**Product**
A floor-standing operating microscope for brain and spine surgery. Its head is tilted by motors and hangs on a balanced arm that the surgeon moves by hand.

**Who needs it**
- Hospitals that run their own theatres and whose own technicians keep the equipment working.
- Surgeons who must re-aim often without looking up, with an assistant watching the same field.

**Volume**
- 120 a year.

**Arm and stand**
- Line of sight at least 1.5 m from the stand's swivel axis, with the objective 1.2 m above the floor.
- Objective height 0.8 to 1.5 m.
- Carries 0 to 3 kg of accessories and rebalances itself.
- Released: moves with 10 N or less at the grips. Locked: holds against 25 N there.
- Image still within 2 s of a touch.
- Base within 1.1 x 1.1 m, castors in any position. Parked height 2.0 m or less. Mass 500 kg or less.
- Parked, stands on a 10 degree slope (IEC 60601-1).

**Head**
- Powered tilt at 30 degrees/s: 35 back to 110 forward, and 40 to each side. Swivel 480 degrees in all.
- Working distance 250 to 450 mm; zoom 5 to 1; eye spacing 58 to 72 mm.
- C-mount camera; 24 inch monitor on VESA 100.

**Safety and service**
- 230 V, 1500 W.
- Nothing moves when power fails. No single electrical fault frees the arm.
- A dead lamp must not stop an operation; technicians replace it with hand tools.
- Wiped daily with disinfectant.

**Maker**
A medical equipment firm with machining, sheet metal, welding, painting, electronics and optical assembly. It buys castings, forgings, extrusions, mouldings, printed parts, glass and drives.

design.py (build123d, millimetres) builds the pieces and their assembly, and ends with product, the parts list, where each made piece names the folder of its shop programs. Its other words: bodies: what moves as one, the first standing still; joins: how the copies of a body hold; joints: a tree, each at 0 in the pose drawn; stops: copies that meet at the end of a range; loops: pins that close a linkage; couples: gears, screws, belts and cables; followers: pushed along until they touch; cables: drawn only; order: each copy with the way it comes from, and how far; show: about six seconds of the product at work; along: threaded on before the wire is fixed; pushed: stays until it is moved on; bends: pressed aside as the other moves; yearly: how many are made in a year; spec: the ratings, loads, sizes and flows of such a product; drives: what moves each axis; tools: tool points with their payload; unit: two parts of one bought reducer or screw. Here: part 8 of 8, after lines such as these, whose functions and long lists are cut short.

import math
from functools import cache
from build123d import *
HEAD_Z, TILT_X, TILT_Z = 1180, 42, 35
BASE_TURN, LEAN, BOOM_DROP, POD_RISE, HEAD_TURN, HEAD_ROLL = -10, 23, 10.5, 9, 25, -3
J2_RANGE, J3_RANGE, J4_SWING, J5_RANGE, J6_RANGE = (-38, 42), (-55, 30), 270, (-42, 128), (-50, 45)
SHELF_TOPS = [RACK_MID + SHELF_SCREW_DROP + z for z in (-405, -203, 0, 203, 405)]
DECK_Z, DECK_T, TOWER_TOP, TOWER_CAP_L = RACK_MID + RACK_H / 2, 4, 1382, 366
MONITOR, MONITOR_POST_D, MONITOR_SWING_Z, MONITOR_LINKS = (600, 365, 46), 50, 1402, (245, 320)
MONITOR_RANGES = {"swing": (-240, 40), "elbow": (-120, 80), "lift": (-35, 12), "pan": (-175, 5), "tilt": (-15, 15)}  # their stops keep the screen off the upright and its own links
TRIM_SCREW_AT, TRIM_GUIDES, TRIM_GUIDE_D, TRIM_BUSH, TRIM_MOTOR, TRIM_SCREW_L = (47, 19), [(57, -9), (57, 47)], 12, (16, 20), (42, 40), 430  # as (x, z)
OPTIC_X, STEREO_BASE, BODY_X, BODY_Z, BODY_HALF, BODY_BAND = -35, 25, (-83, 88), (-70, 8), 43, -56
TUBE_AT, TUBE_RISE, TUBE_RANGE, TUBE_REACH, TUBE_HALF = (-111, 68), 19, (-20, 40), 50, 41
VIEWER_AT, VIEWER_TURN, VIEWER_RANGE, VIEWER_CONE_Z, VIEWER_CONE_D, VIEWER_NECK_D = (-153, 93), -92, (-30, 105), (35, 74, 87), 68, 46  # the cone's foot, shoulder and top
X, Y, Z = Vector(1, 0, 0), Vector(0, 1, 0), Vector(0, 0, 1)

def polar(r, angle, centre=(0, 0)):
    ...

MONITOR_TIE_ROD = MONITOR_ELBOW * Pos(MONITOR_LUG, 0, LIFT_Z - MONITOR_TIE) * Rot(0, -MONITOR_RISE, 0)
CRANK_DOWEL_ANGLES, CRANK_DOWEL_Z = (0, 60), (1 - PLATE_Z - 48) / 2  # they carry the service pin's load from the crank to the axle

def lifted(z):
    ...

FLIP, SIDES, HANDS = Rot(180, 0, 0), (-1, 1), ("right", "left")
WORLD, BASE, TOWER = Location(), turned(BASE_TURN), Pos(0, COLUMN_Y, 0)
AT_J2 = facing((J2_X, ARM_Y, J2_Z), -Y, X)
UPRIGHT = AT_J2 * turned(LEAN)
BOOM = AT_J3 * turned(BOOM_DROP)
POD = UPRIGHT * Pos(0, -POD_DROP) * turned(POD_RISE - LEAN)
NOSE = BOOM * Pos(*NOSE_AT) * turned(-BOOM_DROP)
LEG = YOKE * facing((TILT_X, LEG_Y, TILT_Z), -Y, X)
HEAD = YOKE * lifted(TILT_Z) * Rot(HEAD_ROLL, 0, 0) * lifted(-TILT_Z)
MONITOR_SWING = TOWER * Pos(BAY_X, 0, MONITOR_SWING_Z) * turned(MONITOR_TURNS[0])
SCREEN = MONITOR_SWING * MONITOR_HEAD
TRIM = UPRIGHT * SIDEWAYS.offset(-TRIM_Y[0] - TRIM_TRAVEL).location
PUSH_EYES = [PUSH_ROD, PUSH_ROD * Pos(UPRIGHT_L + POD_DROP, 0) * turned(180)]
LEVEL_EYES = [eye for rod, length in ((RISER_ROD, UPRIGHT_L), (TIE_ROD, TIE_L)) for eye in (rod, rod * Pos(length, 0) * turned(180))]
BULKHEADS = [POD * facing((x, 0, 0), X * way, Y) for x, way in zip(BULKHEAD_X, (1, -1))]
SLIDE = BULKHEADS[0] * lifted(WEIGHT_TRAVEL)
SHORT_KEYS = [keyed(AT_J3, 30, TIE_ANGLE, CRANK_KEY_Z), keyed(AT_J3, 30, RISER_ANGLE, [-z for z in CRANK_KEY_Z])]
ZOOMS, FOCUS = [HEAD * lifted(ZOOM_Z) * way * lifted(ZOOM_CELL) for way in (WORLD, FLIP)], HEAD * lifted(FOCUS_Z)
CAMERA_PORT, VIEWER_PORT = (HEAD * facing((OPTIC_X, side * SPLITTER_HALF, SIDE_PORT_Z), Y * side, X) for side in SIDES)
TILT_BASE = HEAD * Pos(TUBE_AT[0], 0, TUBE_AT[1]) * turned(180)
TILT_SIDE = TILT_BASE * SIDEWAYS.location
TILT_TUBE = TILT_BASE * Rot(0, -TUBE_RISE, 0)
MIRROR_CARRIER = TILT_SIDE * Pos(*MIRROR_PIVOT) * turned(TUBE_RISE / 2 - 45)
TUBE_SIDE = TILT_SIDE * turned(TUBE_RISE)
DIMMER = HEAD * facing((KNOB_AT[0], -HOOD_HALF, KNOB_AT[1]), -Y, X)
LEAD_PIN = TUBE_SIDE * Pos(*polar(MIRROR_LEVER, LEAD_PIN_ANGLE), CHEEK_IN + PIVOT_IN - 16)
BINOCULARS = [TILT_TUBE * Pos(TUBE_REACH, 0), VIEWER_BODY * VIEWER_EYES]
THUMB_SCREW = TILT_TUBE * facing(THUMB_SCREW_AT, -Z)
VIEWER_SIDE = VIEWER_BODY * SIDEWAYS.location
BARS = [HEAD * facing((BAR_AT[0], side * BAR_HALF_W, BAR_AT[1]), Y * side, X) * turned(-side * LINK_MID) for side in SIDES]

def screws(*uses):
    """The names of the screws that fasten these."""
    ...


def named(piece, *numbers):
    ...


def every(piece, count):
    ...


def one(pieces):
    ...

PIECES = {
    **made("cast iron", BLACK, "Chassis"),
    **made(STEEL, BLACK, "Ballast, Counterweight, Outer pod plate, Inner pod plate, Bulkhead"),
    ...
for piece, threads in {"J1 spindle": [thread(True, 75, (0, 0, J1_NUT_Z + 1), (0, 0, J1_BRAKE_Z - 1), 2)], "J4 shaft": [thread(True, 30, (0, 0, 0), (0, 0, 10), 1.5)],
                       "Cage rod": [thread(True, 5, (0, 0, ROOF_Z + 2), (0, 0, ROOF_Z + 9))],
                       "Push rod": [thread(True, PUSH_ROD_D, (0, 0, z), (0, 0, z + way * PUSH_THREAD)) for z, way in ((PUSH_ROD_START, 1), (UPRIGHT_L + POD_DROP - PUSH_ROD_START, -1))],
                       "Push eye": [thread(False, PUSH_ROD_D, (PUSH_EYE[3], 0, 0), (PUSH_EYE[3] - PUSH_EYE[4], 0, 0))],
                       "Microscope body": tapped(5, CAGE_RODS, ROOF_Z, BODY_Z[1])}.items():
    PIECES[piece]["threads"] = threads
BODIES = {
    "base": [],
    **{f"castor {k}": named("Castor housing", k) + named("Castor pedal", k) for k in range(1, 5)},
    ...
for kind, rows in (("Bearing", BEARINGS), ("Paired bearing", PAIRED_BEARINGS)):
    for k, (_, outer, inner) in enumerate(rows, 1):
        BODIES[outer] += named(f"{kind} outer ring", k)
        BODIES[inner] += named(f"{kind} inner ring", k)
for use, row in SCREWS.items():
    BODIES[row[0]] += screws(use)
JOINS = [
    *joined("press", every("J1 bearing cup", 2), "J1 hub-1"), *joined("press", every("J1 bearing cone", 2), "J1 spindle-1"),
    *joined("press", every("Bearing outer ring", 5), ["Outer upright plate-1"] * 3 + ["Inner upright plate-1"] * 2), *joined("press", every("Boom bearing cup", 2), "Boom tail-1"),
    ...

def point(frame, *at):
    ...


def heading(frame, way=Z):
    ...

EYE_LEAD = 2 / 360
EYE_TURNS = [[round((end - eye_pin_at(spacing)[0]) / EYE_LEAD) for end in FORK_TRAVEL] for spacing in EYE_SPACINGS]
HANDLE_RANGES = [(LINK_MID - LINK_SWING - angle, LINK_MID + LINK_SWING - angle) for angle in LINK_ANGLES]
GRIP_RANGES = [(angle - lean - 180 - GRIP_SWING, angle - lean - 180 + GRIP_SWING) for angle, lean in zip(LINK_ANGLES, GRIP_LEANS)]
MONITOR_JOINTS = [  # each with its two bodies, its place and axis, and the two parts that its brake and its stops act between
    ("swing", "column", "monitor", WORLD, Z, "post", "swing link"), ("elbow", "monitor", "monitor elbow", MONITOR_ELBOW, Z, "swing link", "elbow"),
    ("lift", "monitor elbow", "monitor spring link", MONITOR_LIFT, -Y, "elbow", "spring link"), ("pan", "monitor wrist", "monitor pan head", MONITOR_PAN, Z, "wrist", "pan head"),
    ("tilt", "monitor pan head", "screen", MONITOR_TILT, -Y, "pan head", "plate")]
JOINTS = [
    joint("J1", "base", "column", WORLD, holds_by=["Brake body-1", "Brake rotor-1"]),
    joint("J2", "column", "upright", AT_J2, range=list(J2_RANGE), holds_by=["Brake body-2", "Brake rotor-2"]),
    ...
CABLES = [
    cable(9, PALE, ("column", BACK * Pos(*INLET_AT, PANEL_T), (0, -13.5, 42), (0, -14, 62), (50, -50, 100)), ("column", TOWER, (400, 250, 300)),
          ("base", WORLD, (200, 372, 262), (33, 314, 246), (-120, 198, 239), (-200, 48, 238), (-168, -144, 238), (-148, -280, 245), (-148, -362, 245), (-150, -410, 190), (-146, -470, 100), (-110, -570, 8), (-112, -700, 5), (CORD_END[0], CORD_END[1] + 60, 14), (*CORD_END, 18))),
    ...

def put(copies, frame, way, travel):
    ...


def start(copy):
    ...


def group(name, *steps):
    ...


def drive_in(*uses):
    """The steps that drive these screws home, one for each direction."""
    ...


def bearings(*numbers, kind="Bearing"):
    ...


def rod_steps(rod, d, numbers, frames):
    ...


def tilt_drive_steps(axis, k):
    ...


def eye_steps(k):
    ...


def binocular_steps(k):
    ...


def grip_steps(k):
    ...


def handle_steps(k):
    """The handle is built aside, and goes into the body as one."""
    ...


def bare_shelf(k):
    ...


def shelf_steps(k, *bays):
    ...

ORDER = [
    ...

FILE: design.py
    group("push rod", start("Push rod"), *[put(copy, eye, -X, 32) for k, eye in enumerate(PUSH_EYES, 1) for copy in (named("Jam nut M12", k), f"@push eye {k}")],
          put("Pod crank", AT_J2, -Z, 32), put("Crank pin", AT_J2, Z, 42), put(["Dowel 10x30-2"], AT_J2, -Z, 20), put(["Buffer-2"], AT_J2, -Z, 15)),
    group("boom", start("Boom tube"), put("Boom tail", BOOM, X, 85), put("Boom head", BOOM, -X, 85), drive_in("plugs"), put("@push rod", BOOM, -Z, 12), put("Boom pin", BOOM, -Z, 61),
          put("Large washer M6", BOOM, Z, 8), drive_in("boom pin"),
          put(one("Boom bearing cup, Boom bearing cone") + bearings(1, kind="Paired bearing"), BOOM, -Z, 20), put("Boom bearing spacer, Nose bearing spacer", BOOM, Z, 35),
          put(named("Boom bearing cup", 2) + named("Boom bearing cone", 2) + bearings(2, kind="Paired bearing"), BOOM, Z, 20),
          put("Elbow shaft, Nose axle", BOOM, Z, 105), put(named("Hinge spacer", 1, 3), BOOM, -Z, 60), put(named("Hinge spacer", 2, 4), BOOM, Z, 60),
          *[put(named("Key 8x7x18", k), SHORT_KEYS[k - 1], Z, 10) for k in (1, 2)], put("@tie rod", BOOM, Z, 55), put("Dowel 10x60", BOOM, -Z, 32), put(["Buffer-3"], BOOM, -Z, 15), put("Inner nose cheek", BOOM, -Z, 15),
          put(named("Axle washer", 3), BOOM, -Z, 8), put(named("Axle washer", 4), BOOM, Z, 8), drive_in("nose axle")),
    group("J2 axle", start("J2 axle"), put("Key 8x7x14", AT_J2, -Y, 10), put("Fixed crank", AT_J2, Z, 145),
          *[put(named("Dowel 6x18", k), AT_J2, Vector(*polar(1, angle)), 22) for k, angle in enumerate(CRANK_DOWEL_ANGLES, 4)], put(["Key 8x7x28-2"], AT_J2, Y, 15), put("Dowel 10x30", AT_J2, -Z, 20), put("Buffer", AT_J2, -Z, 15)),
    group("riser rod", rod_steps("Riser rod", 10, (1, 2), LEVEL_EYES[:2]), put(["Level crank-2"], AT_J2, -Z, 10), put("@J2 axle", UPRIGHT, X, 160), drive_in("fixed pin", "riser pin")),
    group("pod axle", start("Pod axle"), put("Crank spacer", POD, Z, 120), put(["Key 8x7x28-3", "Key 8x7x45-1"], POD, X, 10)),
    group("trim motor", start("Trim bracket"), put("Trim motor, Trim screw", TRIM, Z, TRIM_SCREW_L + 2), drive_in("trim motor"), put(every("Trim shaft", 2), TRIM, -Z, 12)),
    group("trim", start("Trim weight"), put(named("Trim bush", 1, 2) + ["Trim nut-1"], TRIM, Z, 22), put(named("Trim bush", 3, 4), TRIM, -Z, 22), drive_in("trim nut"),
          put("@trim motor", TRIM, Z, 470), put(["Trim bracket-2"], TRIM, -Z, 12)),
    group("beam", start("Upright beam"), *[put(named("Cable clamp", k), UPRIGHT, Y * side, 12) for k, side in enumerate(SIDES, 1)]),
    group("inner plate", start("Inner upright plate"), put(bearings(4, 5) + one("J2 bearing outer ring, J2 bearing inner ring"), AT_J2, Z, 15)),
    *[group(f"{name} shell", start(f"Outer {name} shell"), put(named("Upright post", *posts), AT_J2, -Z, 90)) for name, posts in (("upright", (1, 2)), ("hub", (3, 4)))],
    group("pod shell", start("Outer pod shell"), put(every("Pod post", 3), AT_J2, -Z, 140), put("Pod bellows", AT_J2, -Z, 90)),
    group("belly", start("Bottom boom shell"), put("Slit lip", BOOM, -X, 25)),
    group("hood", start("Hood"), put(every("Insert M4", 2), HEAD, -Z, 10)),
    group("weight", start("Counterweight"), put(named("Guide bush", 1, 2) + ["Lead nut-1"], SLIDE, -Z, 42), put(named("Guide bush", 3, 4), SLIDE, Z, 27), drive_in("lead nut"), put(every("Guide shaft", 2) + ["Lead screw-1"], SLIDE, Z, 245)),
    group("balance motor", start("Motor mount"), put("Balance motor, Balance motor shaft", SLIDE, -Z, 25), drive_in("balance motor")),
    *[group(f"bulkhead {k}", start(f"Bulkhead-{k}"), put([f"Screw bearing {part} ring-{k}" for part in ("outer", "inner")], wall, Z, 10), put(named("Limit sensor", k), wall, -Z, 18),
            put(named("Sensor nut", 2 * k - 1), wall, Z, 8), put(named("Sensor nut", 2 * k), wall, -Z, 20)) for k, wall in enumerate(BULKHEADS, 1)],
    group("pod plate", start("Inner pod plate"), put(["Inclinometer-2"], POD, Z, 10), drive_in("pod sensor")),
    group("pod", start("@weight"), put("@bulkhead 1", SLIDE, -Z, 35), put("@bulkhead 2", SLIDE, Z, 15), put("@balance motor", SLIDE, -Z, 25), drive_in("motor mount"), put("@pod plate", POD, -Z, 20), drive_in("inner bulkheads")),
    *[group(f"nose shell {k}", start(f"{name} nose shell"), put(named("Shell lug", 8 + k), NOSE, Z * side, 100)) for k, name, side in ((1, "Outer", -1), (2, "Inner", 1))],
    group("arm", start("Outer upright plate"), put(bearings(1, 2, 3), AT_J2, -Z, 15), put(every("Brake spacer", 2) + ["Inclinometer-1"], AT_J2, -Z, 10), drive_in("upright sensor"),
          put(named("Brake body", 2, 3) + named("Brake rotor", 2, 3), AT_J2, -Z, 14), drive_in("arm brakes"), put("@trim", AT_J2, -Z, 10), drive_in("trim brackets"),
          put("@beam", AT_J2, -Z, 10), put(every("Tie bar", 2), AT_J2, -Z, 10), drive_in("outer beam", "outer ties"), put("@pod axle", AT_J2, -Z, 130), put("@boom", AT_J2, -Z, 150),
          put("@riser rod", AT_J2, -Z, 160), put("@inner plate", AT_J2, -Z, 370), drive_in("inner beam", "inner ties"),
          put(named("End cap", 1, 2), AT_J2, Z, 8), put(["End cap-3"], AT_J2, -Z, 8), drive_in("J2 cap", "outer elbow cap", "inner elbow cap"), put(every("Boom post", 2), BOOM, -Y, 80),
          put("Top boom shell", BOOM, Y, 165), drive_in("boom shells"), put("@belly", BOOM, -Y, 85), put("@upright shell", AT_J2, Z, 150), put("@hub shell", AT_J2, Z, 150),
          put("Inner upright shell", AT_J2, -Z, 85), put("Inner hub shell", AT_J2, -Z, 430), drive_in("upright shells"), put("Key 18x11x50", AT_J2, -X, 15),
          *[put(named("Pod collar", k), POD, Z * side, 28) for k, side in enumerate(SIDES, 1)],
          put("@pod", POD, -Z, 30), put("Outer pod plate", POD, Z, 20), drive_in("outer bulkheads"), put("Axle washer", POD, -Z, 6), put(["Axle washer-2"], POD, Z, 6), drive_in("pod axle"),
          put("@pod shell", POD, Z, 200), put(every("Pod spacer", 3), POD, -Z, 5), put("Inner pod shell", POD, -Z, 110), drive_in("pod shells")),
    *[shelf_steps(k, *bays) for k, bays in enumerate(([("transformer", "Transformer")], [("supply", "Power supply"), ("board", every("Standoff", 4))],
                                                     [(bay, named("Xenon source", k) + named("Lamp module", k)) for k, bay in ((1, "lamp"), (2, "spare lamp"))], [("recorder", "Recorder"), ("camera", "Camera controller")]), 1)],
    *[group(f"cap {k}", start(f"Tower cap-{k}"), put(named("Shell lug", 4 + k, 6 + k), WORLD, -Z, 25)) for k in (1, 2)],
    group("tower top", bare_shelf(5), put("Tower deck", WORLD, Z, 10), drive_in("deck"), put("Grommet", WORLD, Z, 8), put("Monitor post, Monitor swing link, Monitor elbow, Monitor spring link, Monitor tie rod, Monitor wrist, Monitor pan head, Monitor plate", WORLD, Z, 10), drive_in("monitor post"),
          put("@cap 1", WORLD, -Y, 220), put("@cap 2", WORLD, Y, 220), drive_in("tower cap")),
    *[group(f"rack side {k}", start(f"Rack side-{k}"), put(named("Press nut M4", *range(8 * k - 7, 8 * k + 1)), WORLD, -X, 6)) for k in (1, 2)],
    group("back panel", start("Back panel"), put(named("Press nut M4", 17, 18, 19, 20), WORLD, -X, 6), put("Mains inlet, Earth stud, Touch panel, Foot switch socket", WORLD, X, 28),
          *[put(copies, WORLD, -X, 16) for copies in ("Toothed washer M6, Socket nut", "Nut M6", ["Nut M6-3"])], drive_in("touch panel"),
          put("Fan frame, Fan rotor", WORLD, -X, 10), drive_in("fan"), *[{"put": named("Locking nut M4", k, k + 2), "path": [[-8, 0, 0], [0, 0, side * 15], [-40, 0, 0]]} for k, side in enumerate(SIDES, 1)]),
    group("splitter", start("Splitter housing"), put(every("Beam splitter", 2), HEAD, -Z, 38), put(every("Pentaprism", 2), HEAD, Z, 30), drive_in("splitter front")),
    group("camera", start("Camera adapter"), put("Camera lens", CAMERA_PORT, -Z, 35), put("Camera prism", CAMERA_PORT, Z, 26), put("Adapter cover", CAMERA_PORT, Z, 6), put("Camera", HEAD, X, 6)),
    *[step for k in range(1, 5) for step in eye_steps(k)],
    group("viewer body", start("Viewer body"), put(["Elbow prism-3"], VIEWER_SIDE, Z, 48), *[put(named("Rhomb prism", k), BINOCULARS[1], Y * side, 38) for k, side in enumerate(SIDES, 1)],
          put("Viewer cheek", VIEWER_SIDE, Z, 10), put("Far viewer cheek", VIEWER_SIDE, -Z, 10), drive_in("viewer cheeks"), put("Swivel ring, Dowel 3x8", HEAD, Z, 10), drive_in("swivel ring"),
          binocular_steps(2), put("Dowel 4x28", HEAD, -Z, 30)),
    group("viewer tube", start("Viewer tube"), put("Relay lens", HEAD, Y, 24)),
    group("viewer", start("Viewer cone"), put(["Relay lens-2"], HEAD, Z, 20), put("Viewer elbow", HEAD, Z, 10), drive_in("viewer cone"), put("Swivel washer", HEAD, -Z, 14), put("@viewer tube", HEAD, -Y, 14), drive_in("viewer tube"),
          put(["Pentaprism-3", *every("Elbow prism", 2)], HEAD, Y, 38), put("Elbow lid", HEAD, Y, 5), drive_in("elbow lid"), put("@viewer body", HEAD, -Z, 70), drive_in("swivel")),
    group("dimmer", start("Dimmer barrel"), put("Light rod", DIMMER, Y, 14), put("Dimmer sleeve", DIMMER, -Z, 65), put(["Drag screw-3"], DIMMER, -Y, 12), put("Knob", DIMMER, Z, 14)),
    group("tilt mirror", start("Mirror carrier"), put("Tilt mirror", MIRROR_CARRIER, Y, 18)),
    group("binocular body", start("Binocular body"), *[put(named("Dowel 3x12", k, k + 1), TUBE_SIDE, Z * side, 10) for k, side in zip((9, 11), SIDES)], binocular_steps(1), put("Thumb screw", THUMB_SCREW, Z, 25)),
    group("cheek 1", start("Binocular cheek"), put("Pivot pin", TUBE_SIDE, Z, 8)),
    group("cheek 2", start("Left binocular cheek"), put(["Pivot pin-2", "Dowel 4x16-1"], TUBE_SIDE, -Z, 8)),
    group("binocular", start("Tilt base"), put("Deflecting prism", TILT_BASE, X, 45), put("@tilt mirror", TILT_BASE, X, 50),
          *[put([f"Dowel 3x12-{2 + k}", f"Friction washer-{k}", f"Pivot bush-{k}"], TILT_SIDE, Z * side, 14) for k, side in enumerate(SIDES, 1)], put("@binocular body", TILT_TUBE, X, 70),
          *[put(f"@cheek {k}", TILT_SIDE, Z * side, 20) for k, side in enumerate(SIDES, 1)], drive_in("binocular cheeks")),
    group("bridge", start("Lens bridge"), put(named("Zoom lens", 3, 4) + one("Light prism, Dowel 6x70"), HEAD, Z, 18), put("Condenser lens", HEAD, -Z, 6)),
    group("focus", start("Focus carriage"), put(["Objective lens-1", "Carriage sleeve-3"], HEAD, Z, 14)),
    group("objective", start("Objective cell"), put("Front lens", HEAD, Z, 25)),
    group("side tilt", start("Side tilt housing"), tilt_drive_steps("J6", 2)),
    *[step for k in (1, 2) for step in (grip_steps(k), *handle_steps(k))],
    *[group(f"zoom {k}", start(f"Zoom carriage-{k}"), put([*named("Diverging lens", 2 * k - 1, 2 * k), f"Carriage sleeve-{k}"], cell, Z, 34)) for k, cell in enumerate(ZOOMS, 1)],
    group("microscope", start("Microscope body"), put(["Dowel 5x16-2"], HEAD, X, 12), put("@side tilt", HEAD, X, 10), drive_in("J6 output"),
          *[put(f"@handle {k}", bar, Z, 20) for k, bar in enumerate(BARS, 1)], drive_in("bars"), put(every("Zoom lens", 2), HEAD, Z, 10), put("@splitter", HEAD, Z, 10), drive_in("splitter"),
          put("Port cap", HEAD, -Y, 15), {"put": ["@camera"], "path": [heading(HEAD, -Y * 12), heading(HEAD, -X * 130)]}, {"put": ["@viewer"], "path": [heading(HEAD, Y * 14), heading(HEAD, Z * 160)]},
          drive_in("port cap", "side ports"), put("@binocular", HEAD, -X, 15), drive_in("binocular"),
          put(every("Cage rod", 3), HEAD, -Z, 80), put("@zoom 1", HEAD, -Z, 95), put("@zoom 2", HEAD, -Z, 105), put("@bridge", HEAD, -Z, 110), drive_in("bridge"), put("@focus", HEAD, -Z, 48),
          put(every("Lens drive", 3) + one("Zoom spindle, Lower zoom spindle, Focus spindle"), HEAD, Z, 105),
          put("@hood", HEAD, Z, 110), drive_in("hood"), put("Light guide socket", HEAD, X, 15), put("@dimmer", HEAD, -Y, 56), put("Objective plate", HEAD, -Z, 10), drive_in("cage"),
          put("Lower cover", HEAD, -Z, 55), drive_in("lower cover"), put("@objective", HEAD, -Z, 15)),
    group("inner arm", start("Inner arm"), put("Dowel 5x16", LEG, -Z, 12), put(["Dowel 6x18-3"], LEG, Z, 12)),
    group("yoke arm", start("Yoke arm"), put(every("Dowel 6x18", 2), LEG, -Z, 12), put(["Dowel 5x12-2"], WORLD, Z, 10)),
    group("yoke", start("Yoke leg"), tilt_drive_steps("J5", 1), put("Servo board", LEG, Z, 30), drive_in("servo board"), put("Yoke lid", LEG, Z, 5), drive_in("lid"),
          put("@inner arm", LEG, Z, 10), drive_in("J5 output"), put("@yoke arm", LEG, Z, 10), drive_in("leg")),
    start("Chassis"), put(every("Ballast", 2), WORLD, Z, 140), *drive_in("ballast"),
    put("@base cover", WORLD, Z, 35), *drive_in("base cover"),
    put("@column", WORLD, Z, 165), *drive_in("spindle"),
    put([copy for piece in ("Castor stem", "Castor housing", "Castor pedal", "Castor wheels") for copy in every(piece, 4)] + every("Wheel cap", 8), WORLD, -Z, 30),
    *[put(f"@rack side {k}", WORLD, X, 10) for k in (1, 2)], *drive_in("rack"), {"put": ["Rail plate-1"], "path": [[20, 0, 0], [0, 0, 230]]}, *drive_in("rail plate"),
    *[put(f"@shelf {k}", WORLD, Z, DECK_Z + 30 - top) for k, top in enumerate(SHELF_TOPS[:4], 1)], put("@tower top", WORLD, Z, 30), *drive_in("shelves"),
    *drive_in("rack earth"), *[{"put": [name], "path": [[0, -70, 0], [70, 0, 0]]} for name in ("Toothed washer M6-2", "Nut M6-2", "Nut M6-4")],
    put("Lower near panel, Upper near panel", WORLD, -Y, 30), put("Lower far panel, Upper far panel", WORLD, Y, 30), put(every("Toothed washer M4", 8), WORLD, X, 3), *drive_in("panels"), put("Push rail", WORLD, -X, 220),
    put(screws("push rail"), WORLD, X, 370),
    put("Axle boss", WORLD, -Y, 190), put("@arm", WORLD, -Y, 330), put(screws("axle"), WORLD, X, 420), put("@back panel", WORLD, X, 30), *drive_in("back panel"),
    put("Lamp door", WORLD, X, 10), put(named("Toothed washer M4", 9, 10, 11, 12), WORLD, X, 3), *drive_in("lamp door"), put("Monitor case, Monitor screen", SCREEN, Z, 10), *drive_in("monitor"),
    put("@nose carrier", NOSE, -X, 60), *drive_in("cheeks"), put("@nose shell 1", NOSE, Z, 105), put("@nose shell 2", NOSE, -Z, 105), *drive_in("nose shells"), put("@ring rail", WORLD, -Z, 70), *drive_in("ring rail"),

    put("Drag ring", WORLD, -Z, 15), put("@yoke", WORLD, -Z, 10), *drive_in("flange"), put("@microscope", LEG, Z, 10), *drive_in("inner arm"), put("Mains connector", WORLD, X, 18), put("Mains plug", WORLD, Z, 10),
]

product = {
    "name": "Operating microscope on a counterweighted floor stand",
    "yearly": 120,
    "pieces": PIECES,
    "bodies": BODIES,
    "joins": JOINS,
    "joints": JOINTS,
    "loops": [{"between": [rod, other], "at": point(eye), "axis": heading(eye)} for rod, other, eye in (("push rod", "boom", PUSH_EYES[1]), ("riser rod", "elbow", LEVEL_EYES[1]), ("tie rod", "nose", LEVEL_EYES[3]))]
    + [{"between": ["monitor tie rod", "monitor wrist"], "at": point(MONITOR_SWING * MONITOR_TIE_ROD, MONITOR_LINKS[1], 0, 0), "axis": heading(MONITOR_SWING * MONITOR_TIE_ROD, Y)}]
    + [{"between": ["tilt mirror", "tube"], "type": "slot", "at": point(LEAD_PIN * lifted(1.5)), "axis": heading(LEAD_PIN), "along": heading(MIRROR_CARRIER, Y)}],
    "stops": [{"joint": name, "at": at, "between": pair} for name, ends, pair in (
        ("J2", J2_RANGE, ["Buffer-1", "Inner upright plate-1"]), ("J3", J3_RANGE, ["Buffer-2", "Inner upright plate-1"]), ("drag ring", (-J4_SWING / 2, J4_SWING / 2), ["Drag ring-1", "Dowel 5x12-1"]),
        ("J5", J5_RANGE, ["Dowel 5x16-1", "Yoke leg-1"]), ("J6", [end - HEAD_ROLL for end in J6_RANGE], ["Dowel 5x16-2", "Side tilt housing-1"]),
        ("tube tilt", [end - TUBE_RISE for end in TUBE_RANGE], ["Dowel 4x16-1", "Tilt base-1"]), ("viewer swivel", VIEWER_RANGE, ["Dowel 3x8-1", "Viewer cone-1"]),
        *[row for k, hand in enumerate(HANDS, 1) for row in ((f"{hand} handle", HANDLE_RANGES[k - 1], [f"Dowel 3x6-{2 * k - 1}", f"Bar flexure-{k}"]), (f"{hand} grip", GRIP_RANGES[k - 1], [f"Dowel 3x6-{2 * k}", f"Grip pin-{k}"]))],
        *[(f"eye spacing {k}", [at], [f"Eye nut-{2 * k}", stop]) for k, body in ((1, "Binocular body-1"), (2, "Viewer body-1")) for at, stop in zip(EYE_TURNS[k - 1], (body, f"Knob-{2 * k + 1}"))],
        *[(f"monitor {name}", MONITOR_RANGES[name], [f"Monitor {part}-1" for part in parts[-2:]]) for name, *parts in MONITOR_JOINTS]) for at in ends],
    "followers": [{"joint": name, "between": pair, "pushed": True} for name, pair in (
        ("drag ring", ["Drag ring-1", "Dowel 5x12-2"]), *[(f"eye {k}", [f"Dowel 3x12-{4 + k}", f"Eye fork-{k}"]) for k in range(1, 5)])],
    "bends": [["Pod bellows-1", shell] for shell in one("Outer hub shell, Inner hub shell")] + [["Slit lip-1", copy] for copy in ("Riser rod-1", "Jam nut M10-2", "Rod end M10-2")],
    "couples": [*[couple for k, axis in ((1, "J5"), (2, "J6")) for couple in (
        {"follows": f"{axis} input", "drive": axis, "ratio": -100, "between": [f"Gear input-{k}", f"Gear output-{k}"], "unit": True},
        {"follows": f"{axis} rotor", "drive": f"{axis} input", "between": [f"Motor pulley-{k}", f"Gear pulley-{k}"], "belt": f"Timing belt-{k}"})],
        {"follows": "lead screw", "drive": "balance", "ratio": -360 / 4, "between": ["Lead screw-1", "Lead nut-1"], "unit": True},
        {"follows": "trim screw", "drive": "trim", "ratio": -360 / 2, "between": ["Trim screw-1", "Trim nut-1"], "unit": True},
        *[{"follows": f"eye fork {2 * k - 1 + n}", "drive": f"eye spacing {k}", "ratio": side * EYE_LEAD, "between": [f"Eye nut-{2 * k - 1 + n}", f"Eye spindle-{k}"], "unit": True} for k in (1, 2) for n, side in enumerate(SIDES)]],
    # J5: 22 mN m x 480 x 0.74, which is also the gear's rating. J6: 16 mN m x 480 x 0.73. At rest and without power a brake on each gear's input holds the head, with 0.5 N m x 100.
    # The head asks up to 7.8 N m of J5, and 10 with 3 kg of accessories: a third of the peak, and only for the seconds of a tilt.
    "drives": [{"joint": "J5", "by": ["J5 motor-1", "J5 motor rotor-1"], "rated": 7.8, "peak": 28, "speed": 30, "brake": True},
               {"joint": "J6", "by": ["J6 motor-1", "J6 motor rotor-1"], "rated": 5.6, "peak": 22, "speed": 30, "brake": True},
               {"joint": "balance", "by": ["Balance motor-1", "Balance motor shaft-1"], "rated": 800, "peak": 1500, "speed": 7},
               {"joint": "trim", "by": ["Trim motor-1", "Trim screw-1"], "rated": 200, "peak": 300, "speed": 12},
               *[{"joint": name, "by": [f"Lens drive-{k}", f"{name.capitalize()} spindle-1"], "rated": 20, "peak": 25, "speed": 8} for k, name in enumerate(("zoom", "lower zoom", "focus"), 1)]],
    "tools": [{"on": "Microscope body-1", "at": point(HEAD, OPTIC_X, 0, TILT_Z), "payload_kg": 3}],
    "cables": CABLES,
    "order": ORDER,
    "spec": {"grams": 380000, "volts": 230, "watts": 1500, "mates": [["Monitor plate-1", "VESA 100"]]},  # the mass is an estimate
    "show": [{"move": {"J1": 25, "J2": -22, "J3": -18, "trim": 60}, "seconds": 1.5}, {"move": {"J4": -70, "J5": 45, "J6": 35, "balance": 30, "tube tilt": -25, "monitor pan": -40}, "seconds": 1.5},
             {"move": {"J5": 0, "J6": -25, "J2": 20, "J3": -28, "zoom": 15.4, "lower zoom": -6.3, "focus": -10}, "seconds": 1.5},
             {"move": {"J1": 0, "J2": 0, "J3": 0, "J4": 0, "J5": 0, "J6": 0, "balance": 0, "trim": 0, "tube tilt": 0, "monitor pan": 0, "zoom": -6.3, "lower zoom": 15.4, "focus": 0}, "seconds": 1.5}],
}
